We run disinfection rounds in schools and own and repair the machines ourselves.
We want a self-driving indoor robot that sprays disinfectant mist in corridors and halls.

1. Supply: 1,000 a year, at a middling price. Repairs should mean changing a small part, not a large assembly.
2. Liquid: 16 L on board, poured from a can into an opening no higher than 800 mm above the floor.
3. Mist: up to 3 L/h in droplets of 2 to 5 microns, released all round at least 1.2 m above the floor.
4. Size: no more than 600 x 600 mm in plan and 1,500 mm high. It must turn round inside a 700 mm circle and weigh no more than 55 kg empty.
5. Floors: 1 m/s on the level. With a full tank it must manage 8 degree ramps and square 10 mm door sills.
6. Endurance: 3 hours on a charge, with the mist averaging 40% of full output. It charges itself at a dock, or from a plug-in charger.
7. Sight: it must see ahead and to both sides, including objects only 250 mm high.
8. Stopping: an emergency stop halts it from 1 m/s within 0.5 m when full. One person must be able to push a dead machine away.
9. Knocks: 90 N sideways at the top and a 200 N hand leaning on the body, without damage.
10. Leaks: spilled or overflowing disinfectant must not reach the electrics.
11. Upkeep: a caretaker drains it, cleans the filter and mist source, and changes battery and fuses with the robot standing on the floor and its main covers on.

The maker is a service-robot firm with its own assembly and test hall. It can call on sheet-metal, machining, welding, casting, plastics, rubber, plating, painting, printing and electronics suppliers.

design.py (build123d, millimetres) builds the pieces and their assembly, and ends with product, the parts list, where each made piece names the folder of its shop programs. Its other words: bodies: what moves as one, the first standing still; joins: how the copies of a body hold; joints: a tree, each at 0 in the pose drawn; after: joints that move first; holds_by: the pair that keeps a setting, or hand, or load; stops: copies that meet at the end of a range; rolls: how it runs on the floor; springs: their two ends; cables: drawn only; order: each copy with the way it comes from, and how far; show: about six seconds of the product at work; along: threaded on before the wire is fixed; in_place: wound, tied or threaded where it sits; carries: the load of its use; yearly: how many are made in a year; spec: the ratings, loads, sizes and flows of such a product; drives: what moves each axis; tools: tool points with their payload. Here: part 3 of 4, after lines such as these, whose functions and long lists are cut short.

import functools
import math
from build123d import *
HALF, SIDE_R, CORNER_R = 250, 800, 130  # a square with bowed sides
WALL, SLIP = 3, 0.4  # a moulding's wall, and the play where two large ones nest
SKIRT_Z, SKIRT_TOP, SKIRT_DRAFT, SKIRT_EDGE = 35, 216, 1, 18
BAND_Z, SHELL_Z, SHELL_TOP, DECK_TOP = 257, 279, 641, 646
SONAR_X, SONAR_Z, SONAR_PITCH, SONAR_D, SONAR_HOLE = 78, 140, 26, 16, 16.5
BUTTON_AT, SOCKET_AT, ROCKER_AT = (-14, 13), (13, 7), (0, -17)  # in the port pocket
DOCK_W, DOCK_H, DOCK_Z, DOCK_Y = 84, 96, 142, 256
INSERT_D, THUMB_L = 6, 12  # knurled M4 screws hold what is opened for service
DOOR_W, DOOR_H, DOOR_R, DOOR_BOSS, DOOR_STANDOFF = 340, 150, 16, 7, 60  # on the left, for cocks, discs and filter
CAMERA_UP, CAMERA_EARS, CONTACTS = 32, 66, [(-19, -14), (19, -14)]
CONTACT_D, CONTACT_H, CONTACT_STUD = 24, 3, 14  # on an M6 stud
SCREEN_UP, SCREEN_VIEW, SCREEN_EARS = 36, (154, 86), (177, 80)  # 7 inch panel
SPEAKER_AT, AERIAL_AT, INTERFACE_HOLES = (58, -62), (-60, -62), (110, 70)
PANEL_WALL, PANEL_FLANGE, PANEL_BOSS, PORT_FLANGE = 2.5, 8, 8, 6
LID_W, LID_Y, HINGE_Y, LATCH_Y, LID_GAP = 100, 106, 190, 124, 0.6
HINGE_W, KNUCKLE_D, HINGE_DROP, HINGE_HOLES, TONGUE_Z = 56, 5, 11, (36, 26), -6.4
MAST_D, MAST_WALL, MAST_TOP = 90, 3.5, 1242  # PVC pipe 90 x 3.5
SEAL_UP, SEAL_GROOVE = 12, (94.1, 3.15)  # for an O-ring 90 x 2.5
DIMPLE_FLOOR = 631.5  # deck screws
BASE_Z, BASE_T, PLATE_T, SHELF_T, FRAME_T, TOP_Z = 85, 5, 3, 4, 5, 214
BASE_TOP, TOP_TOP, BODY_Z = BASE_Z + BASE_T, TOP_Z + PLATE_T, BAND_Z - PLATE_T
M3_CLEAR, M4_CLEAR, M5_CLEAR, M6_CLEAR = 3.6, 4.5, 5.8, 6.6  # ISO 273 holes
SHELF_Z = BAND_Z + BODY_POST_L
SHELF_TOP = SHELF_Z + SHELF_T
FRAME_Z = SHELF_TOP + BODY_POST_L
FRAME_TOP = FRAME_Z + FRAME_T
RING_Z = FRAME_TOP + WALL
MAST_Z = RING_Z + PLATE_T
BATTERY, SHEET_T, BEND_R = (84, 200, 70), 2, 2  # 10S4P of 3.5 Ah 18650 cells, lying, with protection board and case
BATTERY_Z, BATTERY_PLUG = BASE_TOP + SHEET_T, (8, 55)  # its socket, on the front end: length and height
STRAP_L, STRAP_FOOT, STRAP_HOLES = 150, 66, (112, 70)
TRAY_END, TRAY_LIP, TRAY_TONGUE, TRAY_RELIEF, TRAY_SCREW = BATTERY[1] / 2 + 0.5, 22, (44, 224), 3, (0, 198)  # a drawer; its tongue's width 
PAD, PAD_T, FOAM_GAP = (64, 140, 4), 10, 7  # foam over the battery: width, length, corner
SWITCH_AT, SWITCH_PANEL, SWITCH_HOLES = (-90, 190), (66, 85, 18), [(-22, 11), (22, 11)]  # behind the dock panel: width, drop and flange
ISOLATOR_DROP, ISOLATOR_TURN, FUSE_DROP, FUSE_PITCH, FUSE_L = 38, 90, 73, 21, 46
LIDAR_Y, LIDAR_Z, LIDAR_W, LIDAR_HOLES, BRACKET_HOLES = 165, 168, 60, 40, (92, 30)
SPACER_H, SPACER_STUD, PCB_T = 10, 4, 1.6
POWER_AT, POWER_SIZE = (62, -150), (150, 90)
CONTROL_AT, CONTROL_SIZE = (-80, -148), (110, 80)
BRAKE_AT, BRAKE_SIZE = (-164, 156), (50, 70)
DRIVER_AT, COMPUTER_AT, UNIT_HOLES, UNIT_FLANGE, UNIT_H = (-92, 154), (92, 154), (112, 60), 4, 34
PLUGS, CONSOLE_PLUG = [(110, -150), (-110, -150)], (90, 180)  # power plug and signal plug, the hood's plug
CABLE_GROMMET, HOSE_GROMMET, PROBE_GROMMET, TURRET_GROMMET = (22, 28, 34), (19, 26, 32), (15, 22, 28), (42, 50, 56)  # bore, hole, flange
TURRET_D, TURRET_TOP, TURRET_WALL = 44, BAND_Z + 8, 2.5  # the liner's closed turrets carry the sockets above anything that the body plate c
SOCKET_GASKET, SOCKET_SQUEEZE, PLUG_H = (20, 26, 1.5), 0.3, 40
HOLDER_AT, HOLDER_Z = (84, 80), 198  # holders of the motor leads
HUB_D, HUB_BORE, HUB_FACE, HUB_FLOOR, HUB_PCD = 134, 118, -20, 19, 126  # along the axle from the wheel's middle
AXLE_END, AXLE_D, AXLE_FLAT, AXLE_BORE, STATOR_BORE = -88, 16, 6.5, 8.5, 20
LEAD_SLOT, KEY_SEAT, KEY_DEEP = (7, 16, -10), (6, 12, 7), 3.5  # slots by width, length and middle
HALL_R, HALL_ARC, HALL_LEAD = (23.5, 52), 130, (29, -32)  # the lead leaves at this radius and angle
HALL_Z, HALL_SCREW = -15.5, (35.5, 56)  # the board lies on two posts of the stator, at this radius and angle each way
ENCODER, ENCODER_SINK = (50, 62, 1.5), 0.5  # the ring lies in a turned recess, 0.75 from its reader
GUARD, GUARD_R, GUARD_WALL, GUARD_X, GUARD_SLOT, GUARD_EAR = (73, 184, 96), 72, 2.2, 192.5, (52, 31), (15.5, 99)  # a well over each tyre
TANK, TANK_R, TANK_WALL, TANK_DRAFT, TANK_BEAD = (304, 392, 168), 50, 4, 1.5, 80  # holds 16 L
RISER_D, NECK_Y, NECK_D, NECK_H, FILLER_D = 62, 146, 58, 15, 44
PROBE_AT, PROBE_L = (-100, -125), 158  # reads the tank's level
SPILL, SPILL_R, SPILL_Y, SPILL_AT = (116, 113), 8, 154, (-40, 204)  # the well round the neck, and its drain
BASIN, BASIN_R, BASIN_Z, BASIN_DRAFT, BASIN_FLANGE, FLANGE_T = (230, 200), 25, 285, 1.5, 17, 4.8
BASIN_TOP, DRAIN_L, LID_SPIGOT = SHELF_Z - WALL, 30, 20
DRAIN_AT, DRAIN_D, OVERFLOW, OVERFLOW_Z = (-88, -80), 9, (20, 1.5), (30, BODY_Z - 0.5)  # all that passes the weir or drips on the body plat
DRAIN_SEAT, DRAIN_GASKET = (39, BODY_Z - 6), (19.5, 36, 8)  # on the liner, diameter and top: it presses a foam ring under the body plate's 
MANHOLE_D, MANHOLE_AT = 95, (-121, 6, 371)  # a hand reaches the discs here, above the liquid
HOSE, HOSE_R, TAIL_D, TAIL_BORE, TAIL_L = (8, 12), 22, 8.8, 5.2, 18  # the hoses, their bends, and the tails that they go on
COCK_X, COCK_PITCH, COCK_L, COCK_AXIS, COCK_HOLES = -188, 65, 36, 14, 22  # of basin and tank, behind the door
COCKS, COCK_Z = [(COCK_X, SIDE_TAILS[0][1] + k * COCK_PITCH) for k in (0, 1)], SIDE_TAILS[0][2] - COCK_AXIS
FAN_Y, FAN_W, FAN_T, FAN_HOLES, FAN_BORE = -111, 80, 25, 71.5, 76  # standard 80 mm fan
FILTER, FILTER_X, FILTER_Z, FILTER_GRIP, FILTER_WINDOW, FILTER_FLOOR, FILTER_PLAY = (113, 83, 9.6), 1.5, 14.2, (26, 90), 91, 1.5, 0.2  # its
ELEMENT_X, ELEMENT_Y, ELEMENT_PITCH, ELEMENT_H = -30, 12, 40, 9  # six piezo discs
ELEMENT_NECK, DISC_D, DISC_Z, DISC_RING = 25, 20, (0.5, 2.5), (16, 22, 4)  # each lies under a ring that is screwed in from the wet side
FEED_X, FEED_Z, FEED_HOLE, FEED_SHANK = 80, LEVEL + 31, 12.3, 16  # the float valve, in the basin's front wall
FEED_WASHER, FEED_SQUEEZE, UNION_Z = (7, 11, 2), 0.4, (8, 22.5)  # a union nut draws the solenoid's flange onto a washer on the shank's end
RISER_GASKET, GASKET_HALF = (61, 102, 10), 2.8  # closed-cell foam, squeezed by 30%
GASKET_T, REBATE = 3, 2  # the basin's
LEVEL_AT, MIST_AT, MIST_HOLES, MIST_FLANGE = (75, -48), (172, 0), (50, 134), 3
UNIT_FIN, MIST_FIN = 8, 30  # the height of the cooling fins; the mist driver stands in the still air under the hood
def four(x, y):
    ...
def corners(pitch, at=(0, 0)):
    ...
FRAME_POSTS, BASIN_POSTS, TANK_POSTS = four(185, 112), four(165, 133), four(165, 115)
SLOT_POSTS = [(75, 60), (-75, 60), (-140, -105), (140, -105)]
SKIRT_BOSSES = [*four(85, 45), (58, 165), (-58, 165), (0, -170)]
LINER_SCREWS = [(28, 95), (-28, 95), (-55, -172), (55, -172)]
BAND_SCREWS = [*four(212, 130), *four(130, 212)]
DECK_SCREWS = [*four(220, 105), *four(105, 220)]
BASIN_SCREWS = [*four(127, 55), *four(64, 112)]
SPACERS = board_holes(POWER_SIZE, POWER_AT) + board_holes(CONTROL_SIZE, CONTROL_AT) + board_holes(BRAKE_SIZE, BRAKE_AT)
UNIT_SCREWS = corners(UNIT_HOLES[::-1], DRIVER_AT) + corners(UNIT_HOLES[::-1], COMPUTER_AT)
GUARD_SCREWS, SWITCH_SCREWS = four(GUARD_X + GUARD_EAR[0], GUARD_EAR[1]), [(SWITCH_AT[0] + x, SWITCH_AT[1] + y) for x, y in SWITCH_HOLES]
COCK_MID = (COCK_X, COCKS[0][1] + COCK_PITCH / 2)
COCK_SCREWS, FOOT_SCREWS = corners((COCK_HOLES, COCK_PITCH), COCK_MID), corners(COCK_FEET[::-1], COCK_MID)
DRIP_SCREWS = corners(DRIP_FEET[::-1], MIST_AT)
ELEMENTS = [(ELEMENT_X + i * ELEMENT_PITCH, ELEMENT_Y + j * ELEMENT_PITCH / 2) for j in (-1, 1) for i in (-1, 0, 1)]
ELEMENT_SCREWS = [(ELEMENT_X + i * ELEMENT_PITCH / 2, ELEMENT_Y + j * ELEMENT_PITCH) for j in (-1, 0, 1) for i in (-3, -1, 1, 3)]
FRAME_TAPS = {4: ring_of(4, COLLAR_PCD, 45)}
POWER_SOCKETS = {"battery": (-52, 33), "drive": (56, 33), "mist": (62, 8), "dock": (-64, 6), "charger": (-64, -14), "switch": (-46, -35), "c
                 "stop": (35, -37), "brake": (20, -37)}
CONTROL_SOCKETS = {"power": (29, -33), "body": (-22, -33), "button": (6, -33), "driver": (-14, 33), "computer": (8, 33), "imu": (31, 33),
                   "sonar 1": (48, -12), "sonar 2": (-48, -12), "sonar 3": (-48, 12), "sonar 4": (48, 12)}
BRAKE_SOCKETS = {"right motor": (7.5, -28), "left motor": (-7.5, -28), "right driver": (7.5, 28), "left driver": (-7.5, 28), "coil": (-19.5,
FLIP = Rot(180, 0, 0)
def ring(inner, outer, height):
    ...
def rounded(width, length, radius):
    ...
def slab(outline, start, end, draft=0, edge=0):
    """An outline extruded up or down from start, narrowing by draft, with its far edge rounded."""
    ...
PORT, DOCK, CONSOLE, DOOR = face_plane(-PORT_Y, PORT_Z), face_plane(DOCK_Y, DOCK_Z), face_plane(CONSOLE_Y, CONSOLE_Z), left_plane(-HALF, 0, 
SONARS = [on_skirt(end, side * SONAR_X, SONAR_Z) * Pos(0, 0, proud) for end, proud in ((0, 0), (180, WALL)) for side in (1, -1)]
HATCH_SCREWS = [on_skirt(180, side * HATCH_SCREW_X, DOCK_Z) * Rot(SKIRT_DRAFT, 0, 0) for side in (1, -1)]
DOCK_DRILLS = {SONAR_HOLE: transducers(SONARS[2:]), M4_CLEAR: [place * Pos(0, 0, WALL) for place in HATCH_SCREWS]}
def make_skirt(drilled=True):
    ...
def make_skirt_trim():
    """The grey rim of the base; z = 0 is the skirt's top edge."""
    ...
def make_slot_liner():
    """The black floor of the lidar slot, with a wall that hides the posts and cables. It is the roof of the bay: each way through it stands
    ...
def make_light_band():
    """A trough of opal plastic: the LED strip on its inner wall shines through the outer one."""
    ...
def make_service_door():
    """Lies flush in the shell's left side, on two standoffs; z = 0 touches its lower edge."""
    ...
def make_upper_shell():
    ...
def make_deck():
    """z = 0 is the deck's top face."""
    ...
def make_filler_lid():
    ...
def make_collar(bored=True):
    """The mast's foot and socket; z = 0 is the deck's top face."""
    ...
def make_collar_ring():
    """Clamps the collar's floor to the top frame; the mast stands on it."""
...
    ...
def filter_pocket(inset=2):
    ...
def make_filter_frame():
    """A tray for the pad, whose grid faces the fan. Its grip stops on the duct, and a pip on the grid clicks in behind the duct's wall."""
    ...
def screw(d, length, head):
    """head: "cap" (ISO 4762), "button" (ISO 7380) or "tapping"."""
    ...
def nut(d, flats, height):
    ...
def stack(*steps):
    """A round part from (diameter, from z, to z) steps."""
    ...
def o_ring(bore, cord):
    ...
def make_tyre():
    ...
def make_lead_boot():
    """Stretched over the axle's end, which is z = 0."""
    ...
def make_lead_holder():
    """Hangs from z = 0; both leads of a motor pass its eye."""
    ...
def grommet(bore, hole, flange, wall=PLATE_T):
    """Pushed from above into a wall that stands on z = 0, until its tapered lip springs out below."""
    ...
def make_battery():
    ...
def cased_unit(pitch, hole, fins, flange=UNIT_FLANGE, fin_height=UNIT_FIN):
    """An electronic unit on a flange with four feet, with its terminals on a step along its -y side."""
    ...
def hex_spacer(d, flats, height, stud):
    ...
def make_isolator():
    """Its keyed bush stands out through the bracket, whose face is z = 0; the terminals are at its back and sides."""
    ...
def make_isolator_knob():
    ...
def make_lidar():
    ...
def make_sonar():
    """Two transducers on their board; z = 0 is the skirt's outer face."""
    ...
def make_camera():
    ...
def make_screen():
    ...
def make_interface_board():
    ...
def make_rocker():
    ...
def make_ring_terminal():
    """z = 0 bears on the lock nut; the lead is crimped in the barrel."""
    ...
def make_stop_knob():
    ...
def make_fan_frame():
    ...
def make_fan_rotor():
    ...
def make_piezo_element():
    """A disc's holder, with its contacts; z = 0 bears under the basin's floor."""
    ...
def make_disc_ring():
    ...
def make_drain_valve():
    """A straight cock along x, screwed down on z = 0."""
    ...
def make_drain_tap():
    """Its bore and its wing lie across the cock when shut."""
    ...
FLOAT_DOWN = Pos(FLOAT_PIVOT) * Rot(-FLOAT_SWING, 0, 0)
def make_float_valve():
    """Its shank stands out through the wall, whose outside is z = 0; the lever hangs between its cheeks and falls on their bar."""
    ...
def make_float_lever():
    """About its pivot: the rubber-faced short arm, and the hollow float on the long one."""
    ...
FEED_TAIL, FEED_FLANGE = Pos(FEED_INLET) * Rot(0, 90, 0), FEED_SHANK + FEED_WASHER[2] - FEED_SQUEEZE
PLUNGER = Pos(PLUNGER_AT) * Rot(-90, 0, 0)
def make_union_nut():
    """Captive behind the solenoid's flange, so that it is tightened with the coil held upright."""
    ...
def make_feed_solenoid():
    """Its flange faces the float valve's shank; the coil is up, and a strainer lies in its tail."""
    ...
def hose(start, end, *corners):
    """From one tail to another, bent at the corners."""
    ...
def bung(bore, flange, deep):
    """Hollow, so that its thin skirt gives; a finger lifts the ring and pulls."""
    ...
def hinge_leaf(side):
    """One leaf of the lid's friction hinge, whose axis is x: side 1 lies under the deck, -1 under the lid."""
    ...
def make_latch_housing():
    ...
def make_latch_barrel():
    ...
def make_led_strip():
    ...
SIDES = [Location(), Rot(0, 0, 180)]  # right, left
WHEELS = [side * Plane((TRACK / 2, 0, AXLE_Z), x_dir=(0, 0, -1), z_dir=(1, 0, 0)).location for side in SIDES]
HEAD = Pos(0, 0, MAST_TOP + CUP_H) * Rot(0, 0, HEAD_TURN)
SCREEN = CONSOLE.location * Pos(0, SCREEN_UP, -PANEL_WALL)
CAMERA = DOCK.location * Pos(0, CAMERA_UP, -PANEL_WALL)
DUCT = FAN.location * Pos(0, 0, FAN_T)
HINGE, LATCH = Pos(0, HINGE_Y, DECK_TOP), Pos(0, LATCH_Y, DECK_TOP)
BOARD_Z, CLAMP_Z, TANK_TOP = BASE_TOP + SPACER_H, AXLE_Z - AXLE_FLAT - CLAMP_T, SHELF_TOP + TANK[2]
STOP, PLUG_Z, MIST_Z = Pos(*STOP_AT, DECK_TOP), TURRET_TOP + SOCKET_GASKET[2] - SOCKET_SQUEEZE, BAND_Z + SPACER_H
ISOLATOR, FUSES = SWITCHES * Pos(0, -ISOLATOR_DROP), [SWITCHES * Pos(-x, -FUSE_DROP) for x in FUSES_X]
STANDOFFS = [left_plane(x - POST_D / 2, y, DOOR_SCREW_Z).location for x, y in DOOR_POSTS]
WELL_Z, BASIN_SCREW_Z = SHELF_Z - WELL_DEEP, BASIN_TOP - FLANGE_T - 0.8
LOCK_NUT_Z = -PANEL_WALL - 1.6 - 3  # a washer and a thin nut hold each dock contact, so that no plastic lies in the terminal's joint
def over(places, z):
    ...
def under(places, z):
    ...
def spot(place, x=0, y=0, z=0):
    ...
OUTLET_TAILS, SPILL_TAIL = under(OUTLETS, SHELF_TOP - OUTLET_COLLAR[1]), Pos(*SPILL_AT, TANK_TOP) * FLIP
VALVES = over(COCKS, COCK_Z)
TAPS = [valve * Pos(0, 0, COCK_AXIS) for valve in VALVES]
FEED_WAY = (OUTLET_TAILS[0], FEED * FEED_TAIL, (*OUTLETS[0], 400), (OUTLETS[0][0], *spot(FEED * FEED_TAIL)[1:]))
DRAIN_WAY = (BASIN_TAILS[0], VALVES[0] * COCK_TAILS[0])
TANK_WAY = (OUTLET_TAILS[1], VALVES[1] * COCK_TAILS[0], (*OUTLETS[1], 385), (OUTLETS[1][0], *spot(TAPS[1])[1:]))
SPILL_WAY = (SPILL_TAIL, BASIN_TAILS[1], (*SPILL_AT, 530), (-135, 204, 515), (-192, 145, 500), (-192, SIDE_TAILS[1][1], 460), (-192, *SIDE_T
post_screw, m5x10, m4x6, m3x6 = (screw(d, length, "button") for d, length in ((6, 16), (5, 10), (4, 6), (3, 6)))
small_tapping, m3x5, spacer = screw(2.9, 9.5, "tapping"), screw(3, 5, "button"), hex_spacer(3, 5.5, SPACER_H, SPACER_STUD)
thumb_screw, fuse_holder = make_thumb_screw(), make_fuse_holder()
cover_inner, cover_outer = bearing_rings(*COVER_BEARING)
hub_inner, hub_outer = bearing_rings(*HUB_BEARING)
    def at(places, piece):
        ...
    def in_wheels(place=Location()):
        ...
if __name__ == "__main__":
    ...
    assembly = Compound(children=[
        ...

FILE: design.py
        *at(WHEELS, make_tyre()),  # Tyre
        *at(in_wheels(Pos(0, 0, HUB_FLOOR)), hub_inner),  # Hub bearing inner
        *at(in_wheels(Pos(0, 0, HUB_FLOOR)), hub_outer),  # Hub bearing outer
        *at(WHEELS, make_side_cover()),  # Side cover
        *at(in_wheels(Pos(0, 0, HUB_FACE - COVER_BEARING[2])), cover_inner),  # Cover bearing inner
        *at(in_wheels(Pos(0, 0, HUB_FACE - COVER_BEARING[2])), cover_outer),  # Cover bearing outer
        *at(in_wheels(Pos(0, 0, HUB_FACE - COVER_BEARING[2] - SEAL_SEAT[2])), ring(SEAL_SEAT[0] - SEAT_F6, SEAL_SEAT[1] + 0.2, 5)),  # Lip seal
        *at(in_wheels(Pos(0, 0, HUB_FACE - ENCODER_SINK)), ring(*ENCODER)),  # Encoder ring
        *at([wheel * place for wheel in WHEELS for place in under(COVER_SCREWS, HUB_FACE - COVER_T)], screw(4, 12, "cap")),  # Cover screw
        *at(in_wheels(Pos(0, 0, AXLE_END)), make_lead_boot()),  # Lead boot
        *at([side * Pos(GUARD_X, 0, BASE_TOP) for side in SIDES], make_wheel_guard()),  # Wheel guard
        *at(over(GUARD_SCREWS, BASE_TOP + GUARD_WALL), m4x6),  # Guard screw
        # supply and electronics of the base
        Pos(0, 0, BASE_TOP) * make_battery_tray(),  # Battery tray-1
        Pos(*TRAY_SCREW, BATTERY_Z) * thumb_screw,  # Tray screw-1
        Pos(0, 0, BATTERY_Z) * make_battery(),  # Battery-1
        Pos(0, 0, STRAP_TOP - SHEET_T - PAD_T) * make_battery_pad(),  # Battery pad-1
        Pos(0, 0, BASE_TOP) * make_battery_strap(),  # Battery strap-1
        *at(over(corners(STRAP_HOLES), BASE_TOP + SHEET_T), m4x6),  # Strap screw
        Pos(0, 0, STRAP_TOP) * slab(rounded(36, 40, 3), 0, 12),  # Inertial unit-1
        *at(over(SPACERS, BASE_TOP) + over(corners(MIST_HOLES, MIST_AT), BAND_Z), spacer),  # Spacer
        Pos(*POWER_AT, BOARD_Z) * make_power_board(),  # Power board-1
        Pos(*CONTROL_AT, BOARD_Z) * make_controller_board(),  # Controller board-1
        Pos(*BRAKE_AT, BOARD_Z) * make_brake_board(),  # Brake board-1
        *at(over(SPACERS, BOARD_Z + PCB_T), m3x6),  # Board screw
        Pos(*DRIVER_AT, BASE_TOP) * Rot(0, 0, -90) * cased_unit(UNIT_HOLES, M4_CLEAR, 10),  # Wheel driver-1
        Pos(*COMPUTER_AT, BASE_TOP) * Rot(0, 0, 90) * cased_unit(UNIT_HOLES, M4_CLEAR, 16),  # Navigation computer-1
        *at(over(UNIT_SCREWS, BASE_TOP + UNIT_FLANGE), screw(4, 8, "button")),  # Unit screw
        # skirt
        Pos(0, 0, SKIRT_Z) * make_skirt(),  # Skirt-1
        *at(under(SKIRT_BOSSES, BASE_Z - 4), m5x10),  # Skirt screw
        *at(SONARS, make_sonar()),  # Sonar
        PORT.location * make_port_pocket(),  # Port pocket-1
        PORT.location * Pos(BUTTON_AT) * stack((19, 0, 2), (13, 2, 4), (16, -24, 0)),  # Start button-1
        PORT.location * Pos(SOCKET_AT) * stack((24, 0, 11), (18, 11, 14), (16, -18, 0)),  # Charging socket-1
        *at([PORT.location * Pos(*place, -5) for place in (BUTTON_AT, SOCKET_AT)], nut(16, 19, 3)),  # Port nut
        PORT.location * Pos(ROCKER_AT) * make_rocker(),  # Power switch-1
        DOCK.location * make_dock_panel(),  # Dock panel-1
        *at([place * Pos(0, 0, -WALL) for place in HATCH_SCREWS], ring(4, INSERT_D + 0.06, WALL - 0.1) + Pos(0, 0, -1.5) * ring(4, 9, 1.5)),  # Hatch insert
        *at(DOCK_DRILLS[M4_CLEAR], thumb_screw),  # Hatch screw
        *at([DOCK.location * Pos(place) for place in CONTACTS], make_dock_contact()),  # Dock contact

        *at([DOCK.location * Pos(*place, LOCK_NUT_Z + 3) for place in CONTACTS], ring(6.4, 12, 1.6)),  # Contact washer
        *at([DOCK.location * Pos(*place, LOCK_NUT_Z) for place in CONTACTS], nut(6, 10, 3)),  # Thin nut
        *at([DOCK.location * Pos(*place, LOCK_NUT_Z) for place in CONTACTS], make_ring_terminal()),  # Ring terminal
        *at([DOCK.location * Pos(*place, LOCK_NUT_Z - 6.2) for place in CONTACTS], nut(6, 10, 5.2)),  # Contact nut
        CAMERA * make_camera(),  # Camera-1
        *at([CAMERA * Pos(x, 0, -PANEL_BOSS - 1.5) * FLIP for x in (-CAMERA_EARS / 2, CAMERA_EARS / 2)], small_tapping),  # Camera screw
        # lidar slot
        Pos(0, 0, TOP_Z) * make_top_plate(),  # Top plate-1
        *at(over(PLUGS, TOP_Z), grommet(*CABLE_GROMMET)),  # Cable grommet
        Pos(*DRAIN_AT, TOP_Z) * grommet(*HOSE_GROMMET),  # Hose grommet-1
        *at(over(four(*HOLDER_AT)[:2], TOP_Z), make_lead_holder()),  # Lead holder
        Pos(0, LIDAR_Y, TOP_Z) * FLIP * make_lidar_bracket(),  # Lidar bracket-1
        Pos(*SWITCH_AT, TOP_Z) * FLIP * make_switch_bracket(),  # Switch bracket-1
        *at(under(corners(BRACKET_HOLES, (0, LIDAR_Y)) + SWITCH_SCREWS, TOP_Z - SHEET_T), m3x5),  # Bracket screw
        ISOLATOR * make_isolator(),  # Isolator-1
        ISOLATOR * make_isolator_knob(),  # Isolator knob-1
        ISOLATOR * nut(22, 27, 5),  # Isolator nut-1
        FUSES[0] * fuse_holder,  # Main fuse-1
        FUSES[1] * fuse_holder,  # Mist fuse-1
        FUSES[2] * fuse_holder,  # Drive fuse-1
        *at([place * Pos(0, 0, -SHEET_T - 3) * Rot(0, 0, 30) for place in FUSES], nut(12, 14, 3)),  # Fuse nut
        Pos(0, LIDAR_Y, LIDAR_Z) * make_lidar(),  # Lidar-1
        *at(under(corners((LIDAR_HOLES, LIDAR_HOLES), (0, LIDAR_Y)), LIDAR_Z - SHEET_T), m3x6),  # Lidar screw
        *at(over(SLOT_POSTS, TOP_TOP), make_slot_post()),  # Slot post
        *at(under(SLOT_POSTS, TOP_Z) + over(SLOT_POSTS, BAND_Z), post_screw),  # Slot screw
        Pos(0, 0, SKIRT_TOP) * make_skirt_trim(),  # Skirt trim-1
        Pos(0, 0, TOP_TOP) * make_slot_liner(),  # Slot liner-1
        *at(over(LINER_SCREWS, TOP_TOP + WALL), m3x6),  # Liner screw
        # body frame
        Pos(0, 0, BODY_Z) * make_body_plate(),  # Body plate-1
        Pos(0, 0, BAND_Z) * make_light_band(),  # Light band-1
        Pos(0, 0, BAND_Z + WALL + 2) * make_led_strip(),  # LED strip-1
        *at(over(BAND_SCREWS, BAND_Z + WALL), m3x6),  # Band screw
        *at(over(PLUGS, BODY_Z), grommet(*TURRET_GROMMET)),  # Turret grommet
        *at(over(PLUGS, TURRET_TOP - SOCKET_SQUEEZE / 2), ring(*SOCKET_GASKET)),  # Socket gasket
        *at(over(PLUGS, PLUG_Z), stack((20, -14, 0), (26, 0, 2), (18, 2, 8))),  # Body socket
        *at(over(PLUGS, PLUG_Z), stack((23, 8, 18), (19, 18, PLUG_H))),  # Body plug
        *at(over(PLUGS, TURRET_TOP - TURRET_WALL - 4), nut(20, 24, 4)),  # Socket nut
        Pos(*MIST_AT, MIST_Z) * Rot(0, 0, -90) * cased_unit(MIST_HOLES[::-1], M3_CLEAR, 14, MIST_FLANGE, MIST_FIN),  # Mist driver-1
        *at(over(corners(MIST_HOLES, MIST_AT), MIST_Z + MIST_FLANGE), m3x6),  # Driver screw
        Pos(*MIST_AT, BAND_Z) * Rot(0, 0, 90) * make_drip_hood(),  # Drip hood-1
        *at(over(DRIP_SCREWS, BAND_Z + SHEET_T), m3x5),  # Drip screw
        Pos(*CONSOLE_PLUG, BAND_Z) * slab(rounded(60, 18, 2), 0, 12),  # Console socket-1
        Pos(*CONSOLE_PLUG, BAND_Z) * slab(rounded(28, 14, 2), 12, 28),  # Console plug-1
        *at(over(BASIN_POSTS, BAND_Z) + over(TANK_POSTS, SHELF_TOP), make_body_post()),  # Body post
        *at(under(BASIN_POSTS, BODY_Z) + over(BASIN_POSTS, SHELF_TOP) + under(TANK_POSTS, SHELF_Z) + over(TANK_POSTS, FRAME_TOP), post_screw),  # Body screw
        Pos(0, 0, SHELF_Z) * make_shelf(),  # Shelf-1
        Pos(0, 0, FRAME_Z) * make_top_frame(),  # Top frame-1
        # atomizer
        Pos(0, 0, BASIN_Z) * make_basin(),  # Basin-1
        Pos(0, 0, BASIN_TOP - REBATE) * make_basin_gasket(),  # Basin gasket-1
        Pos(0, 0, BASIN_TOP) * make_basin_lid(),  # Basin lid-1
        *at(over(BASIN_SCREWS, BASIN_SCREW_Z), ring(4.3, 9, 0.8)),  # Basin washer
        *at(under(BASIN_SCREWS, BASIN_SCREW_Z), screw(4, 12, "button")),  # Basin screw
        *at(over(ELEMENTS, BASIN_Z), make_piezo_element()),  # Piezo element
        *at(over(ELEMENTS, BASIN_Z), stack((DISC_D, *DISC_Z))),  # Piezo disc
        *at(over(ELEMENTS, BASIN_Z + DISC_Z[1]), make_disc_ring()),  # Disc ring
        *at(over(ELEMENTS, BASIN_Z - 0.8), o_ring(28, 2)),  # Element seal
        MANHOLE * bung(MANHOLE_D + 0.2, MANHOLE_D + 9, 14),  # Basin plug-1
        Pos(0, 0, BASIN_Z - ELEMENT_H - SHEET_T) * make_element_clamp(),  # Element clamp-1
        *at(under(ELEMENT_SCREWS, BASIN_Z - ELEMENT_H - SHEET_T), screw(3.5, 9.5, "tapping")),  # Element screw
        Pos(*LEVEL_AT, BASIN_Z + WALL) * stack((8, -15, 0), (16, 0, 4), (7, 4, 34), (24, 10, 26), (11, 30, 32)),  # Level switch-1
        Pos(*LEVEL_AT, BASIN_Z - 4) * nut(8, 13, 4),  # Level nut-1
        FEED * make_float_valve(),  # Float valve-1
        FEED * FLOAT_DOWN * make_float_lever(),  # Float lever-1
        FEED * nut(12, 17, 5),  # Feed nut-1
        FEED * Pos(0, 0, FEED_SHANK - FEED_SQUEEZE / 2) * ring(*FEED_WASHER),  # Feed washer-1
        FEED * make_union_nut(),  # Union nut-1
        FEED * make_feed_solenoid(),  # Feed solenoid-1
        FEED * PLUNGER * stack((10, 0, 24)),  # Feed plunger-1
        FAN.location * make_fan_frame(),  # Fan frame-1
        FAN.location * make_fan_rotor(),  # Fan rotor-1
        DUCT * make_air_duct(),  # Air duct-1
        DUCT * Pos(0, 0, FILTER_Z) * make_filter_frame(),  # Filter frame-1
        DUCT * Pos(0, 0, FILTER_Z) * filter_pocket(1.5),  # Air filter-1
        *at([DUCT * place for place in over(corners((FAN_HOLES, FAN_HOLES)), 2.5)], screw(3.5, 38, "tapping")),  # Fan screw
        # tank
        Pos(0, 0, SHELF_TOP) * make_tank(),  # Tank-1
        *at(OUTLET_TAILS, make_tank_outlet()),  # Tank outlet
        Pos(0, SPILL_Y, TANK_TOP) * make_filler_well(),  # Filler well-1
        Pos(0, SPILL_Y, SPILL_GASKET_Z) * make_well_gasket(),  # Well gasket-1
        Pos(*PROBE_AT, TANK_TOP - TANK_WALL) * grommet(*PROBE_GROMMET, TANK_WALL),  # Probe grommet-1
        Pos(*PROBE_AT, TANK_TOP) * stack((16, -PROBE_L, 1.5), (28, 1.5, 16)),  # Level probe-1
        *at([Pos(0, 0, WELL_Z), Pos(0, 0, FRAME_Z - RISER_GASKET[2])], make_riser_gasket()),  # Riser gasket
        Pos(0, NECK_Y, TANK_TOP + NECK_H) * bung(FILLER_D, FILLER_D + 10, 10),  # Tank plug-1
        # drains and hoses
        Pos(*DRAIN_AT, OVERFLOW_Z[0]) * make_overflow_pipe(),  # Overflow pipe-1
        Pos(*DRAIN_AT, (DRAIN_SEAT[1] + BODY_Z - DRAIN_GASKET[2]) / 2) * make_drain_gasket(),  # Drain gasket-1
        Pos(*COCK_MID, BAND_Z) * Rot(0, 0, 90) * make_cock_bracket(),  # Cock bracket-1
        *at(under(COCK_SCREWS, COCK_Z - SHEET_T), m3x6),  # Cock screw
        *at(over(FOOT_SCREWS, BAND_Z + SHEET_T), m3x5),  # Foot screw
        *at(VALVES, make_drain_valve()),  # Drain valve
        *at(TAPS, make_drain_tap()),  # Drain tap
        hose(*FEED_WAY),  # Feed hose-1
        hose(*DRAIN_WAY),  # Drain hose-1
        hose(*TANK_WAY),  # Tank hose-1
        hose(*SPILL_WAY),  # Spill hose-1
        *at([end * Pos(0, 0, 5) for way in (FEED_WAY, DRAIN_WAY, TANK_WAY, SPILL_WAY) for end in way[:2]], ring(HOSE[1] - 0.2, HOSE[1] + 1.6, 6)),  # Hose clip
        # hood
        Pos(0, 0, SHELL_Z) * make_upper_shell(),  # Upper shell-1
        DOOR.location * make_service_door(),  # Service door-1
        *at(STANDOFFS, hex_spacer(4, 7, DOOR_STANDOFF, 8)),  # Door standoff
        *at([place * Pos(0, 0, DOOR_STANDOFF + DOOR_BOSS) for place in STANDOFFS], thumb_screw),  # Door screw
        Pos(0, 0, DECK_TOP) * make_deck(),  # Deck-1
        *at(under(DECK_SCREWS, DIMPLE_FLOOR - 2.5), screw(3.5, 13, "tapping")),  # Deck screw
        Pos(0, 0, DECK_TOP) * make_filler_lid(),  # Filler lid-1
        HINGE * hinge_leaf(1),  # Deck leaf-1
        HINGE * hinge_leaf(-1),  # Lid leaf-1
        *at(under(corners(HINGE_HOLES, (0, HINGE_Y)), DECK_TOP - HINGE_DROP - 1.5), small_tapping),  # Hinge screw
        LATCH * make_latch_housing(),  # Latch housing-1
        LATCH * make_latch_barrel(),  # Latch barrel-1
        LATCH * Pos(0, 0, TONGUE_Z - SHEET_T) * make_latch_tongue(),  # Latch tongue-1
        LATCH * Pos(0, 0, TONGUE_Z - SHEET_T) * FLIP * m4x6,  # Tongue screw-1
        LATCH * Pos(0, 0, -WALL - 3) * nut(16, 19, 3),  # Latch nut-1
        STOP * stack((22, -38, 0), (30, 0, 10)),  # Stop switch-1
        STOP * make_stop_knob(),  # Stop knob-1
        STOP * Pos(0, 0, -WALL - 5) * nut(22, 27, 5),  # Stop nut-1
        CONSOLE.location * make_console(),  # Console-1
        SCREEN * make_screen(),  # Touch screen-1
        *at([SCREEN * place for place in under(corners(SCREEN_EARS), -PANEL_BOSS - 1.5)], small_tapping),  # Screen screw
        SCREEN * Pos(0, 0, -16) * FLIP * make_interface_board(),  # Interface board-1
        *at([SCREEN * place for place in under(corners(INTERFACE_HOLES), -16 - PCB_T)], m3x6),  # Interface screw
        CONSOLE.location * Pos(*SPEAKER_AT, -PANEL_WALL) * stack((40, -4, 0), (22, -12, -4)),  # Speaker-1
        CONSOLE.location * Pos(*AERIAL_AT, -PANEL_WALL - 1) * slab(rounded(46, 14, 1), 0, 1),  # Aerial-1
        # mast
        Pos(0, 0, DECK_TOP) * make_collar(),  # Collar-1
        Pos(0, 0, RING_Z) * make_collar_ring(),  # Collar ring-1
        *at(over(FRAME_TAPS[4], MAST_Z), screw(4, 10, "button")),  # Collar screw
        Pos(0, 0, DECK_TOP + SEAL_UP) * o_ring(MAST_D, 2.5),  # Mast seal-1
        Pos(0, 0, MAST_Z) * make_mast(),  # Mast-1
        Pos(0, 0, MAST_TOP) * make_head_cup(),  # Head cup-1
        HEAD * make_head_cap(),  # Head cap-1
        *at([HEAD * place for place in nozzle_places()], make_nozzle()),  # Nozzle
    ])


# ================================================================ wiring
def lead(d, colour, path, moving=None):
    """A cable along a path whose corners are rounded to a little over three diameters. moving: a body, and how many of the first points ride on it."""
    path = [Vector(p) for p in path]
    ways = [(b - a).normalized() for a, b in zip(path, path[1:])]
    through = [(path[0], ways[0])]
    for corner, into, out in zip(path[1:], ways, ways[1:]):
        cut = 3.1 * d * math.tan(math.radians(into.get_angle(out) / 2))
        through += [(p, way) for p, way in ((corner - into * cut, into), (corner + out * cut, out)) if (p - through[-1][0]).length > 0.5]
    through.append((path[-1], ways[-1]))
    body, count = moving or ("frame", 0)
    return {"d": d, "finish": f"{colour} rubber", "through": [[body if k < count else "frame", [round(v, 2) for v in p], [round(v, 3) for v in way]] for k, (p, way) in enumerate(through)]}


def rise(start, z, *via):
    """Up (or down) from start to the height z, and along it by the via points."""
    return [start, (*start[:2], z), *[(*p, z) for p in via]]


def arch(start, end, z, *via):
    return [*rise(start, z, *via, end[:2]), end]


def level(start, end, *via):
    """Out of start at its own height, by the via points, and down (or up) into end."""
    return [start, *[(*p, start[2]) for p in via], (*end[:2], start[2]), end]


def behind(end, length):
    """Into end from the rear."""
    return [(end[0], end[1] - length, end[2]), end]


def slack(place, back, end, z, *via):
    """Out of the back of a part on the skirt or the dock panel, up to the height z and down into end: a loop that lets it come off."""
    return [spot(place, z=-back), *arch(spot(place, z=-back - 12), end, z, *via)]


def socket(sockets, board_at, name, dx=0, dy=0):
    return (board_at[0] + sockets[name][0] + dx, board_at[1] + sockets[name][1] + dy, BOARD_Z + PCB_T)


power, control, brake = (functools.partial(socket, *board) for board in ((POWER_SOCKETS, POWER_AT), (CONTROL_SOCKETS, CONTROL_AT), (BRAKE_SOCKETS, BRAKE_AT)))


def battery(x):
    return (x, BATTERY[1] / 2 + BATTERY_PLUG[0], BATTERY_Z + BATTERY_PLUG[1])


def fuse(k, side):
    return spot(FUSES[k], 0, side * 2.5, -FUSE_L)


def driver(y):
    return (DRIVER_AT[0] - 37, DRIVER_AT[1] + y, BASE_TOP + UNIT_H - 2)


def computer(y):
    return (COMPUTER_AT[0] + 37, COMPUTER_AT[1] + y, BASE_TOP + UNIT_H - 2)


def mist(y):
    return (MIST_AT[0] - 32, y, MIST_Z + UNIT_H - 2)


def plug(k, dx=0, dy=0, z=PLUG_H):
    return (PLUGS[k][0] + dx, PLUGS[k][1] + dy, PLUG_Z + z)


def console_plug(x, z):
    return (CONSOLE_PLUG[0] + x, CONSOLE_PLUG[1], BAND_Z + z)


def interface(x):
    return spot(SCREEN, x, -37, -22)


def under_basin(start, y):
    """Down from the basin's floor, along the body plate in the lane y, and over into the mist driver."""
    riser, low = BASIN[0] / 2 + 9, BAND_Z + 8
    return [start, (*start[:2], low), (start[0] + 20, y, low), (riser, y, low), *arch((riser, y, low), mist(y), 311)[1:]]


def motor_leads(k, phase_to, sensor_at, phase_via=(), sensor_via=()):
    """Phases from the stator and the sensor lead from the Hall board: out through the axle, up, and along to their holder; that free length takes the suspension's travel."""
    wheel, body, bend = WHEELS[k], ("right carrier", "left carrier")[k], LEAD_SLOT[2] + 4.5
    phase_turn, sensor_turn = spot(wheel, -2, 0, AXLE_END - 15), spot(wheel, 2.3, 0, AXLE_END - 21)
    return [lead(4, "orange", [spot(wheel, -29, 0, bend), spot(wheel, -2, 0, bend), *arch(phase_turn, phase_to, HOLDER_Z, *phase_via)], (body, 4)),
            lead(3, "grey", [spot(wheel, HALL_LEAD[0], 0, HALL_Z), spot(wheel, HALL_LEAD[0], 0, bend), spot(wheel, 2.3, 0, bend), *arch(sensor_turn, driver(sensor_at), HOLDER_Z, *sensor_via)], (body, 6))]


def twin(d, colour, path, across):
    """A lead and its black return, side by side; across is the way from one to the other where they start."""
    leads = [lead(d + 0.6, colour, path), lead(d + 0.6, "black", path)]
    for cable, side in zip(leads, (1, -1)):
        cable["d"], apart, last = d, Vector(across) * side * (d / 2 + 0.05), Vector(cable["through"][0][2])
        for point in cable["through"]:
            way = Vector(point[2])
            if last.cross(way).length > 0.01:
                apart = apart.rotate(Axis((0, 0, 0), last.cross(way)), last.get_angle(way))
            point[1], last = [round(v, 2) for v in Vector(point[1]) + apart], way
    return leads


X, Y, Z = (1, 0, 0), (0, 1, 0), (0, 0, 1)
# Rails: 37 V battery, 15 A main fuse, isolator. Through two stop relays in series, the second bridged by a precharge resistor: 37 V drive, 10 A fuse, and 37 V mist, 7.5 A fuse.
#   These three fuses and the isolator are behind the dock panel; those on the power board are PTCs, which reset themselves.
#   Through the power switch and a 3 A fuse: 12 V 4 A, in fused branches: 3 A computer and lidar, 1.5 A screen, 0.5 A relay coils, and 2 A controller (LED strip, feed solenoid, level probe,
#   and 5 V 1 A for sonars, inertial unit and, by the driver, the Hall boards).
#   Charging: 42 V 2 A from the dock contacts or the socket, through diodes and a 3 A fuse. The controller senses both inlets, and doesn't drive while the socket is live.
#   The power board's two-pole plugs can't be swapped between voltages: Mini-Fit for the two charging inlets, Micro-Fit for the power switch, VH for the 12 V branches.
# Wheel motors (12 A phase peak, under 5 A each from the rail): wheel driver, by a sensor lead each and a phase lead through the brake board. Its relays fall with the second stop relay,
#   part the motors from the driver and short their windings: about 1 N m s/rad a wheel, which stops the full robot from 1 m/s in 0.3 m (0.4 wet), and lets it creep down an 8 degree ramp at 0.3 m/s.
# Isolator: RUN; OFF parts the battery, by two contacts in series; PUSH opens the windings' short as well, by a three-core lead from each brake relay, so that the dead robot rolls freely.
# Stop button: one contact in each stop relay's coil circuit, by the power plug and the console plug. The controller senses both and the bus, can drop each relay, and closes them only on the start button.
# Piezo elements, fan and level switch: mist driver. Sonars, start button, inertial unit, LED strip, feed solenoid, level probe: controller. Lidar, camera: computer.
# The dock panel's leads are long enough to stand it aside, to the right; the hood's to raise it and pull their plug. The battery's plug is pulled before its drawer.
CABLES = [
    lead(3.5, "red", [battery(3.6), (3.6, 127, battery(0)[2]), (-45, 127, fuse(0, -1)[2]), *behind(fuse(0, -1), 17)]),
    lead(3.5, "red", [*behind(fuse(0, 1), 23)[::-1], *behind(spot(ISOLATOR, -10, -8, -56), 13)]),
    lead(3.5, "red", [*rise(power("battery", 3.6), 190, (-54, -50), (-54, 86)), *behind(spot(ISOLATOR, -10, 14, -56), 20)]),
    lead(3.5, "black", level(battery(-3.6), power("battery", -3.6), (-3.6, 120), (-51, 120), (-51, -106), (-20, -108))),
    lead(3, "red", [*rise(power("drive", -2), 168, (90, -90), (-64, -90), (-64, 50)), (-100, 92, 150), *behind(fuse(2, 1), 24)]),
    lead(3, "red", level(fuse(2, -1), driver(-31), (fuse(2, -1)[0], 133))),
    lead(3, "black", arch(power("drive", 2), driver(-21), 173, (92, -84), (-60, -84), (-60, 40), (-110, 90))),
    lead(2.5, "red", [*rise(power("mist", dy=2), 152, (134, -110), (58, -66), (58, 30)), (58, 92, 172), (-72, 92, 172), *behind(fuse(1, 1), 24)]),
    lead(2.5, "red", [*rise(plug(0, -6, 0, -14), 158, (98, -100), (53, -70), (53, 30)), (53, 86, 167), (-74, 86, 167), (-88, 104, 142), *behind(fuse(1, -1), 20)]),
    lead(2.5, "black", arch(power("mist", dy=-2), plug(0, -3, 5, -14), 176)),
    lead(3, "red", arch(power("computer"), computer(-40), 180, (134, -125), (100, -80), (100, 80))),
    lead(4, "grey", arch(power("controller"), control("power"), 136, (16, -174))),
    lead(3, "red", arch(power("body"), plug(0, 4, -3, -14), 190)),
    lead(3, "yellow", arch(power("stop"), plug(0, -2, -5, -14), 190)),
    lead(2.5, "blue", arch(power("brake"), brake("coil"), 184, (45, -100), (-70, -30), (-70, 50), (-112, 88), (BRAKE_AT[0], 110), (BRAKE_AT[0], brake("coil")[1]))),
    lead(4, "grey", arch(control("body"), plug(1, 0, 0, -14), 180)),
    lead(3, "grey", arch(computer(-24), plug(1, 5, 3, -14), 204, (104, 110), (104, 40), (-20, -60), (-60, -125))),
    lead(3, "grey", arch(control("driver"), driver(-11), 179, (-72, -98), (-72, 45), (-112, 100))),
    lead(3, "grey", arch(control("computer"), computer(-32), 195, (-55, -90), (70, 0), (70, 110))),
    lead(2, "grey", level((0, -20, STRAP_TOP + 8), control("imu"), (0, -45))),
    lead(3, "black", level((0, LIDAR_Y - LIDAR_W / 2, LIDAR_Z + 16), computer(-14), (0, 120), (60, 120))),
    lead(3, "black", slack(CAMERA, 11, computer(30), 195, (45, 204), (100, 200))),
    lead(2, "grey", slack(SONARS[0], 20, control("sonar 1"), 180, (30, -152))),
    lead(2, "grey", slack(SONARS[1], 20, control("sonar 2"), 180, (-128, -195))),
    lead(2, "grey", [spot(SONARS[2], z=-20), spot(SONARS[2], z=-32), *arch((62, 216, SONAR_Z), control("sonar 3"), 202, (62, -10), (-60, -108))]),
    lead(2, "grey", slack(SONARS[3], 20, control("sonar 4"), 202, (66, 180), (66, -20))),
    *twin(1.2, "blue", level(spot(PORT.location, *BUTTON_AT, -24), control("button"), (BUTTON_AT[0], control("button")[1])), X),
    *twin(2, "red", level(spot(PORT.location, *SOCKET_AT, -18), power("charger"), (SOCKET_AT[0], -196)), X),
    *twin(2, "red", slack(PORT.location * Pos(ROCKER_AT), 17.1, power("switch"), 195), X),
    *[lead(2.5, colour, [spot(DOCK.location, x, y + 12, LOCK_NUT_Z - 2.2), spot(DOCK.location, x, y + 18, LOCK_NUT_Z - 2.2), spot(DOCK.location, x, y + 28, x / 6 - 30),
                         *arch((57 - x / 10, DOCK_Y + x / 6 - 30, DOCK_Z + y + 28), power("dock", dy=x / 8), 208, (57 - x / 10, -60))]) for colour, (x, y) in zip(("red", "black"), CONTACTS)],
    *motor_leads(0, brake("right motor"), -37, [(87, 103), (-100, 124)], [(81, 93), (-54, 108), (-100, 116)]), *motor_leads(1, brake("left motor"), -42, [(-87, 97), (-150, 100)], [(-81, 104)]),
    lead(4, "orange", arch(brake("right driver"), driver(24), 148)), lead(4, "orange", arch(brake("left driver"), driver(38), 160)),
    lead(4, "brown", [*rise(brake("right short"), 186), spot(ISOLATOR, 21.5, 10, brake("right short")[1] - SWITCH_AT[1])]),
    lead(4, "brown", [*rise(brake("left short"), 168, (-150, 152)), spot(ISOLATOR, 21.5, -8, 152 - SWITCH_AT[1])]),
    *twin(2.2, "red", arch(plug(0, 3, 3), mist(-50), 322), X),
    lead(3, "red", arch(plug(0, -4, 0), console_plug(18, 12), 340, (122, -110), (122, 130))),
    lead(3, "yellow", arch(plug(0, 2, -5), console_plug(25, 12), 346, (130, -110), (130, 130))),
    *twin(2.4, "yellow", [console_plug(6, 28), console_plug(6, 50), (60, 218, 330), (-140, 215, 350), spot(STOP, -45, 30, -206), spot(STOP, -45, 30, -32), spot(STOP, -9, 6, -32)], X),
    lead(3, "grey", arch(plug(1, 5, 3), mist(-40), 316.5, (-80, -124), (125, -124), (125, -75))),
    *twin(1.4, "blue", arch(plug(1, -5, -3), (0, 12 - HALF, BAND_Z + WALL + 12), 314, (-115, -190), (-40, -238)), Y),
    lead(4, "grey", arch(plug(1, 0, 2), console_plug(-22, 12), 327, (-70, -130), (133, -125), (133, 125), (100, 166))),
    *twin(1.4, "blue", [spot(FEED * PLUNGER, 0, -13, 24), spot(FEED * PLUNGER, 0, -30, 24), *rise(spot(FEED * PLUNGER, 0, -30, 0), 333, (126, 150), (126, -116), (60, -118))[1:],
                        *level((-60, -118, 322), plug(1, -5, 4))], X),
    lead(3, "grey", [(PROBE_AT[0], PROBE_AT[1] - 14, TANK_TOP + 10), *arch((PROBE_AT[0], -206, TANK_TOP + 10), plug(1, 2, -5), 322)]),
    lead(4, "grey", [console_plug(-6, 28), console_plug(-6, 100), (150, 205, 385), (*interface(20)[:2], 435), interface(20)]),
    lead(1.2, "black", [spot(CONSOLE.location, *AERIAL_AT, -PANEL_WALL - 1), spot(CONSOLE.location, *AERIAL_AT, -24.5), spot(SCREEN, -28, -60, -22), interface(-28)]),
    *twin(1.2, "red", [spot(CONSOLE.location, *SPEAKER_AT, -14.5), spot(CONSOLE.location, *SPEAKER_AT, -24.5), spot(CONSOLE.location, SPEAKER_AT[0], -36, -24.5), spot(SCREEN, 36, -60, -22), interface(36)], X),
    lead(1, "orange", [spot(SCREEN, 0, 45, -9.5), spot(SCREEN, 0, 45, -16.8), spot(SCREEN, 0, 40, -16.8)]),
    *twin(1.4, "red", level(spot(FAN.location, FAN_W / 2, -25, 12), mist(-30), (mist(0)[0], FAN_Y - 12)), Y),
    *[core for (x, y), lane in zip(ELEMENTS, (-10, -5, 0, 10, 5, 0)) for core in twin(1.4, "white", under_basin((x, y, BASIN_Z - ELEMENT_H), y + lane), Y)],
    *twin(1.2, "blue", under_basin((*LEVEL_AT, BASIN_Z - 12), -24), Y),
]


# ================================================================ product
def each(name, last, first=1):
    return [f"{name}-{k}" for k in range(first, last + 1)]


def made(folder, material, finish, **more):
    return {"folder": folder, "material": material, "finish": finish, **more}


def bought(name, material, finish, grams, *threads):
    """threads: (male, d, pitch, from, to)."""
    return {"bought": name, "material": material, "finish": finish, "grams": grams, **({"threads": [dict(zip(("male", "d", "pitch", "from", "to"), t)) for t in threads]} if threads else {})}


def male(d, pitch, z0, z1):
    return (True, d, pitch, [0, 0, z0], [0, 0, z1])


def female(d, pitch, z0, z1, at=(0, 0)):
    return (False, d, pitch, [*at, z0], [*at, z1])

def put(copies, way=None, travel=40):
    copies = [copies] if isinstance(copies, str) else copies
    return {"put": copies, **({"from": list(way), "travel": travel} if way else {})}


def group(name, *steps):
    return {"group": name, "steps": list(steps)}


ABOVE, BELOW, FRONT, REAR, LEFT = (0, 0, 1), (0, 0, -1), (0, 1, 0), (0, -1, 0), (-1, 0, 0)
WHITE, GREY, BLACK = "#f1f0f2 plastic", "#a3acb2 plastic", "#17181b plastic"
STEEL, ALUMINIUM, STAINLESS, PLASTIC = "mild steel S235", "aluminium 6061-T6", "stainless steel 304", "ABS"
CASTER = "swivel plate caster 63 mm, soft non-marking rubber tread, ball races, 50 kg"
MOTOR = "frameless outrunner motor kit 36 V 150 W, 27 slots, 30 poles, 5 N m rated, 12 N m peak, with two sensor posts"
BLOWER, CONNECTOR = "fan with brushless motor 12 V 6 W, 4500 rpm, 80 x 80 x 25, IP68", "GX20 keyed circular connector, socket and plug, 10 A, IP67"
LID_HINGE, LID_LATCH, STOP_BUTTON = "stainless torque hinge 56 mm, 0.3 N m", "quarter-turn cam latch 16 mm", "emergency stop button 22 mm, latching, two normally closed contacts, 5 A, IP65"
HOOD_CONNECTOR = "keyed 12-pole connector 5 A, IP67, plug and self-adhesive socket"
FLOAT_VALVE = "mini float valve with lever, bulkhead M12 with gasket, 4 mm orifice"
SOLENOID = "solenoid valve 12 V 4 W, direct acting, shut by its spring, flanged outlet with union nut M12 x 1, 8 mm tail with strainer"
COCK = "quarter-turn straight cock with 36 mm wing and two M3 feet, 8 mm tails"
CAM_SWITCH = "rotary cam isolator switch 20 A 48 V DC, three positions, six contacts, 22 mm bush"
PIEZO = "piezo atomizer element 1.7 MHz 25 W, 20 mm glass-faced disc with rubber rim, in a holder with screwed ring"
SIDE_NAMES, COCK_NAMES = {1: "right", 2: "left"}, {1: "basin", 2: "tank"}
HOSE_ENDS = {"Feed hose-1": ("Tank outlet-1", "Feed solenoid-1"), "Drain hose-1": ("Basin-1", "Drain valve-1"), "Tank hose-1": ("Tank outlet-2", "Drain valve-2"), "Spill hose-1": ("Filler well-1", "Basin-1")}


def wheel_steps(k):
    out, inward, name = (3 - 2 * k, 0, 0), (2 * k - 3, 0, 0), SIDE_NAMES[k]
    return [
        group(f"{name} stator", put(f"Axle-{k}"), put(f"Key-{k}", BELOW, 15), put([f"Stator-{k}", f"Winding-{k}"], out, 50), put(f"Circlip-{k}", out, 20), put(f"Hall board-{k}", inward, 80),
              put(each("Hall screw", 2 * k, 2 * k - 1), inward, 10)),
        group(f"{name} hub", put(f"Hub-{k}"), put([f"Hub bearing inner-{k}", f"Hub bearing outer-{k}"], inward, 55), put(f"Magnet ring-{k}", inward)),
        group(f"{name} cover", put(f"Side cover-{k}"), put(f"Lip seal-{k}", out, 25), put([f"Cover bearing inner-{k}", f"Cover bearing outer-{k}"], out, 20), put(f"Encoder ring-{k}", out, 10)),
        group(f"{name} rim", put(f"Rim-{k}"), put(f"Tyre-{k}", out, 60)),
        group(f"{name} wheel", put(f"@{name} stator"), put(f"@{name} hub", out, 55), put(f"@{name} cover", inward, 80), put(each("Cover screw", 6 * k, 6 * k - 5), inward, 20),
              put(f"@{name} rim", out, 60), put(each("Rim screw", 6 * k, 6 * k - 5), out, 20), put(f"Lead boot-{k}", inward, 10)),
        group(f"{name} drive", put(f"Carrier-{k}"), put(each("Bush", 2 * k, 2 * k - 1), ABOVE, 45),
              put(f"@{name} wheel", BELOW, 100), put(f"Clamp plate-{k}", BELOW, 80), put(each("Clamp screw", 4 * k, 4 * k - 3), BELOW, 30)),
    ]


product = {
    "name": "Autonomous mist disinfection robot",
    "yearly": 1000,
    "pieces": {
        "Skirt": made("skirt", PLASTIC, WHITE),
        "Skirt trim": made("skirt_trim", PLASTIC, "#74787f plastic"),
        "Slot liner": made("slot_liner", PLASTIC, BLACK),
        "Light band": made("light_band", "PC", "#3566ff plastic"),
        "Upper shell": made("upper_shell", PLASTIC, WHITE),
        "Service door": made("service_door", PLASTIC, WHITE),
        "Deck": made("deck", PLASTIC, GREY),
        "Filler lid": made("filler_lid", PLASTIC, GREY),
        "Collar": made("collar", PLASTIC, GREY),
        "Mast": made("mast", "PVC", WHITE),
        "Head cup": made("head_cup", "PVC", WHITE),
        "Head cap": made("head_cap", "PVC", WHITE),
        "Nozzle": made("nozzle", "PVC", WHITE),
        "Console": made("console", PLASTIC, BLACK),
        "Dock panel": made("dock_panel", PLASTIC, BLACK),
        "Port pocket": made("port_pocket", PLASTIC, WHITE),
        "Base plate": made("base_plate", STEEL, "zinc steel"),
        "Top plate": made("top_plate", STEEL, "zinc steel"),
        "Body plate": made("body_plate", STEEL, "black paint"),
        "Shelf": made("shelf", STAINLESS, "stainless steel"),
        "Top frame": made("top_frame", STAINLESS, "stainless steel"),
        "Battery tray": made("battery_tray", STEEL, "zinc steel"),
        "Battery strap": made("battery_strap", STEEL, "zinc steel"),
        "Lidar bracket": made("lidar_bracket", STEEL, "zinc steel"),
        "Switch bracket": made("switch_bracket", STEEL, "zinc steel"),
        "Cock bracket": made("cock_bracket", STAINLESS, "stainless steel"),
        "Drip hood": made("drip_hood", STAINLESS, "stainless steel"),
        "Wheel guard": made("wheel_guard", "PP", "#3a3d42 plastic"),
        "Battery pad": made("battery_pad", "foam", "black foam"),
        "Guide post": made("guide_post", "hardened shaft steel", "chrome"),
        "Frame post": made("frame_post", ALUMINIUM, "aluminium"),
        "Slot post": made("slot_post", "free-cutting steel 11SMnPb30", "zinc steel"),
        "Body post": made("body_post", ALUMINIUM, "aluminium"),
        "Dock contact": made("dock_contact", "brass C360", "nickel", threads=[dict(zip(("male", "d", "pitch", "from", "to"), male(6, 1, -CONTACT_STUD, -2.5)))]),
        "Power board": made("power_board", "FR4", "green plastic"),
        "Controller board": made("controller_board", "FR4", "green plastic"),
        "Brake board": made("brake_board", "FR4", "green plastic"),
        "Hall board": made("hall_board", "FR4", "green plastic"),
        "Carrier": made("carrier", ALUMINIUM, "aluminium"),
        "Clamp plate": made("clamp_plate", STEEL, "zinc steel"),
        "Spring": made("spring", "stainless steel 304", "stainless steel"),
        "Axle": made("axle", "steel C45", "blackened steel"),
        "Hub": made("hub", "aluminium A356", "aluminium"),
        "Rim": made("rim", ALUMINIUM, "aluminium"),
        "Side cover": made("side_cover", "aluminium A356", "aluminium"),
        "Tank": made("tank", "HDPE", "#e6e8df plastic"),
        "Tank outlet": made("tank_outlet", "HDPE", "#e6e8df plastic"),
        "Filler well": made("filler_well", "HDPE", "#e6e8df plastic"),
        "Well gasket": made("well_gasket", "foam", "black foam"),
        "Overflow pipe": made("overflow_pipe", "PVC", "#6d7278 plastic"),
        "Riser gasket": made("riser_gasket", "foam", "black foam"),
        "Drain gasket": made("drain_gasket", "foam", "black foam"),
        "Basin gasket": made("basin_gasket", "foam", "black foam"),
        "Basin": made("basin", "PP", "#c9d6dc plastic"),
        "Basin lid": made("basin_lid", "PP", "#c9d6dc plastic"),
        "Collar ring": made("collar_ring", "stainless steel 316", "stainless steel"),
        "Element clamp": made("element_clamp", STAINLESS, "stainless steel"),
        "Latch tongue": made("latch_tongue", STAINLESS, "stainless steel"),
        "Air duct": made("air_duct", "PP", "#3a3d42 plastic"),
        "Filter frame": made("filter_frame", "PP", "#3a3d42 plastic"),
        "Caster plate": bought(CASTER, "steel", "zinc steel", 150),
        "Caster fork": bought(CASTER, "steel", "zinc steel", 120),
        "Caster wheel": bought(CASTER, "PP", "#55585c rubber", 70),
        "Bush": bought("linear ball bushing LM16LUU 16 x 28 x 70, sealed at both ends", "steel", "nickel", 145),
        "Guide washer": bought("thick washer DIN 7349 6.4 x 17 x 3", "steel", "zinc steel", 4.6),
        "Rebound buffer": bought("rubber buffer washer 16 x 28 x 5", "rubber NR", "black rubber", 2.5),
        "Bump sleeve": bought("polyurethane bump sleeve 16 x 26 x 22", "TPU", "yellow rubber", 9),
        "Key": bought("parallel key DIN 6885 A 6 x 6 x 12", "steel C45", "steel", 3),
        "Circlip": bought("circlip DIN 471 20 x 1.2", "spring steel", "blackened steel", 1.3),
        "Lead boot": bought("rubber end boot 16 mm with cable hole", "rubber EPDM", "black rubber", 1),
        "Lead holder": bought("self-adhesive cable holder 20 x 20", "PA6", WHITE, 2),
        "Cable grommet": bought("push-in rubber grommet 22 x 28 for 3 mm sheet", "rubber EPDM", "black rubber", 3),
        "Hose grommet": bought("push-in sealing grommet for 20 mm pipe, 26 mm hole, 3 mm sheet", "rubber EPDM", "black rubber", 3),
        "Turret grommet": bought("push-in sealing grommet for 43 mm pipe, 50 mm hole, 3 mm sheet", "rubber EPDM", "black rubber", 7),
        "Probe grommet": bought("push-in sealing grommet for 16 mm tube, 22 mm hole, 4 mm wall", "rubber EPDM", "black rubber", 2),
        "Stator": bought(MOTOR, "electrical steel M400-50A", "steel", 660, *[female(3, 0.5, HALL_Z, HALL_Z + 6, at) for at in HALL_POSTS]),
        "Winding": bought(MOTOR, "copper", "copper", 300),
        "Magnet ring": bought("rotor ring with 30 NdFeB magnets, for the 36 V outrunner motor", "steel", "nickel", 375),
        "Tyre": bought("solid tyre 165 x 43 with inner bead, for a 142 mm rim", "rubber NR", "black rubber", 260),
        "Hub bearing inner": {"bought": "BEARING 6001"},
        "Hub bearing outer": {"bought": "BEARING 6001"},
        "Cover bearing inner": {"bought": "BEARING 6003"},
        "Cover bearing outer": {"bought": "BEARING 6003"},
        "Lip seal": bought("radial lip seal 17 x 30 x 5", "rubber NBR", "black rubber", 4),
        "Encoder ring": bought("magnetic encoder ring 50 x 62 x 1.5, 44 pole pairs", "ferrite", "#33302e plastic", 6),
        "Battery": bought("lithium-ion battery pack 37 V 14 Ah, 25 A, in a moulded case, with protection board and thermistor", "ABS", "#2a62b8 plastic", 2300),
        "Inertial unit": bought("inertial measuring unit 5 V 0.2 W, self-adhesive", "aluminium", "orange paint", 25),
        "Spacer": bought("hexagon spacer M3 x 10, male and female", "brass", "brass", 2, male(3, 0.5, -SPACER_STUD, 0), female(3, 0.5, SPACER_H, 3)),
        "Wheel driver": bought("dual hub motor servo driver 24-48 V, 2 x 15 A peak, CAN", "aluminium", "black paint", 430),
        "Navigation computer": bought("fanless navigation computer 12 V 12 W", "aluminium", "aluminium", 560),
        "Isolator": bought(CAM_SWITCH, "PA6", "#4a4d52 plastic", 105, male(22, 1, -SHEET_T, 7)),
        "Isolator knob": bought(CAM_SWITCH, "PA6", "#c81e1e plastic", 9),
        "Isolator nut": bought("panel nut M22 x 1", "PA6", BLACK, 2, female(22, 1, 0, 5)),
        **{f"{name} fuse": bought(f"panel fuse holder M12 with ceramic fuse 6.3 x 32, {amps} A 125 V DC", "PA6", BLACK, 10, male(12, 1, -12, 0)) for name, amps in (("Main", 15), ("Mist", 7.5), ("Drive", 10))},
        "Fuse nut": bought("panel nut M12 x 1", "PA6", BLACK, 0.5, female(12, 1, 0, 3)),
        "Hatch insert": bought("knurled flanged press-in insert M4", "brass", "brass", 1, female(4, 0.7, -1.5, WALL - 0.1)),
        "Door standoff": bought("hexagon spacer M4 x 60, male and female", STAINLESS, "stainless steel", 20, male(4, 0.7, -8, 0), female(4, 0.7, DOOR_STANDOFF, DOOR_STANDOFF - 10)),
        **{name: bought("knurled thumb screw DIN 464 M4 x 12", STAINLESS, "stainless steel", 8, male(4, 0.7, -THUMB_L, 0)) for name in ("Tray screw", "Hatch screw", "Door screw")},
        "Drain valve": bought(COCK, "PP", BLACK, 16, *[female(3, 0.5, 0, 6, (x, 0)) for x in (-COCK_HOLES / 2, COCK_HOLES / 2)]),
        "Drain tap": bought(COCK, "PP", "#2a62b8 plastic", 5),
        "Float valve": bought(FLOAT_VALVE, "PP", WHITE, 6, male(12, 1, -WALL, 16)),
        "Float lever": bought(FLOAT_VALVE, "PP", WHITE, 9),
        "Feed nut": bought("panel nut M12 x 1", "PP", WHITE, 1, female(12, 1, 0, 5)),
        "Feed washer": bought("sealing washer 7 x 11 x 2", "rubber EPDM", "black rubber", 0.1),
        "Union nut": bought(SOLENOID, "PP", "#d8d8d0 plastic", 2, female(12, 1, UNION_Z[0], FEED_FLANGE + 2)),
        "Feed solenoid": bought(SOLENOID, "PP", "#d8d8d0 plastic", 63),
        "Feed plunger": bought(SOLENOID, "stainless steel 430", "stainless steel", 12),
        "Level probe": bought("capacitive level probe 12 V 0.2 W, 0 to 3 V out, PP sheath", "PP", WHITE, 45),
        **{f"{name} hose": bought(f"silicone hose, 8 mm bore, 2 mm wall, {length} long", "silicone", "#dfe6e4 rubber", round(0.075 * length))
           for name, length in (("Feed", 125), ("Drain", 55), ("Tank", 180), ("Spill", 670))},
        "Hose clip": bought("open band clip 12 mm, hooked shut round its hose", STAINLESS, "stainless steel", 2),
        "Sonar": bought("ultrasonic range sensor 40 kHz 5 V 0.1 W, two transducers", "ABS", BLACK, 9),
        "Start button": bought("metal push button 16 mm, 24 V 1 A", STAINLESS, "#7c8598 paint", 14, male(16, 1, -12, 0)),
        "Charging socket": bought("GX16 charging socket 42 V 5 A with rubber cap", "zinc", BLACK, 16, male(16, 1, -12, 0)),
        "Port nut": bought("panel nut M16 x 1", "brass", "nickel", 3, female(16, 1, 0, 3)),
        "Power switch": {"bought": "SWITCH rocker"},
        "Ring terminal": bought("ring terminal M6", "copper", "tin", 0.7),
        "Camera": bought("depth camera 5 V 2 W, USB", "aluminium", BLACK, 25),
        "Lidar": bought("lidar 905 nm, 270 degrees, 12 V 3 W", "PC", BLACK, 230, *[female(3, 0.5, 0, 6, at) for at in corners((LIDAR_HOLES, LIDAR_HOLES))]),
        "LED strip": bought("blue LED strip 12 V 7 W, self-adhesive, 1.65 m", "silicone", "#9db8ff rubber", 45),
        "Body socket": bought(CONNECTOR, "zinc", "nickel", 22, male(20, 1, -14, 0)),
        "Socket gasket": bought("flat gasket 20 x 26 x 1.5", "rubber EPDM", "black rubber", 0.4),
        "Body plug": bought(CONNECTOR, "zinc", "nickel", 28),
        "Socket nut": bought("panel nut M20 x 1", "brass", "nickel", 6, female(20, 1, 0, 4)),
        "Mist driver": bought("six-channel atomizer driver 36 V 180 W, 1.7 MHz, with black-anodised heat sink, fan output and thermal cut-out", "aluminium", "black anodised aluminium", 480),
        "Console socket": bought(HOOD_CONNECTOR, "PA6", BLACK, 10),
        "Console plug": bought(HOOD_CONNECTOR, "PA6", BLACK, 6),
        "Aerial": bought("flat dual-band aerial, self-adhesive", "PC", BLACK, 1),
        "Piezo element": bought(PIEZO, "PP", "#b9bcc0 plastic", 10, female(DISC_RING[1], 1, DISC_Z[1] - 0.4, DISC_Z[1] + DISC_RING[2])),
        "Piezo disc": bought(PIEZO, "ceramic", "#d9dadc plastic", 3),
        "Disc ring": bought(PIEZO, "PP", BLACK, 0.6, male(DISC_RING[1], 1, 0, DISC_RING[2])),
        "Element seal": {"bought": "ORING 28x2", "material": "silicone"},  # 50 Shore A
        "Basin plug": bought("hollow sealing plug 95 mm with pull ring", "rubber EPDM", "blue rubber", 42),
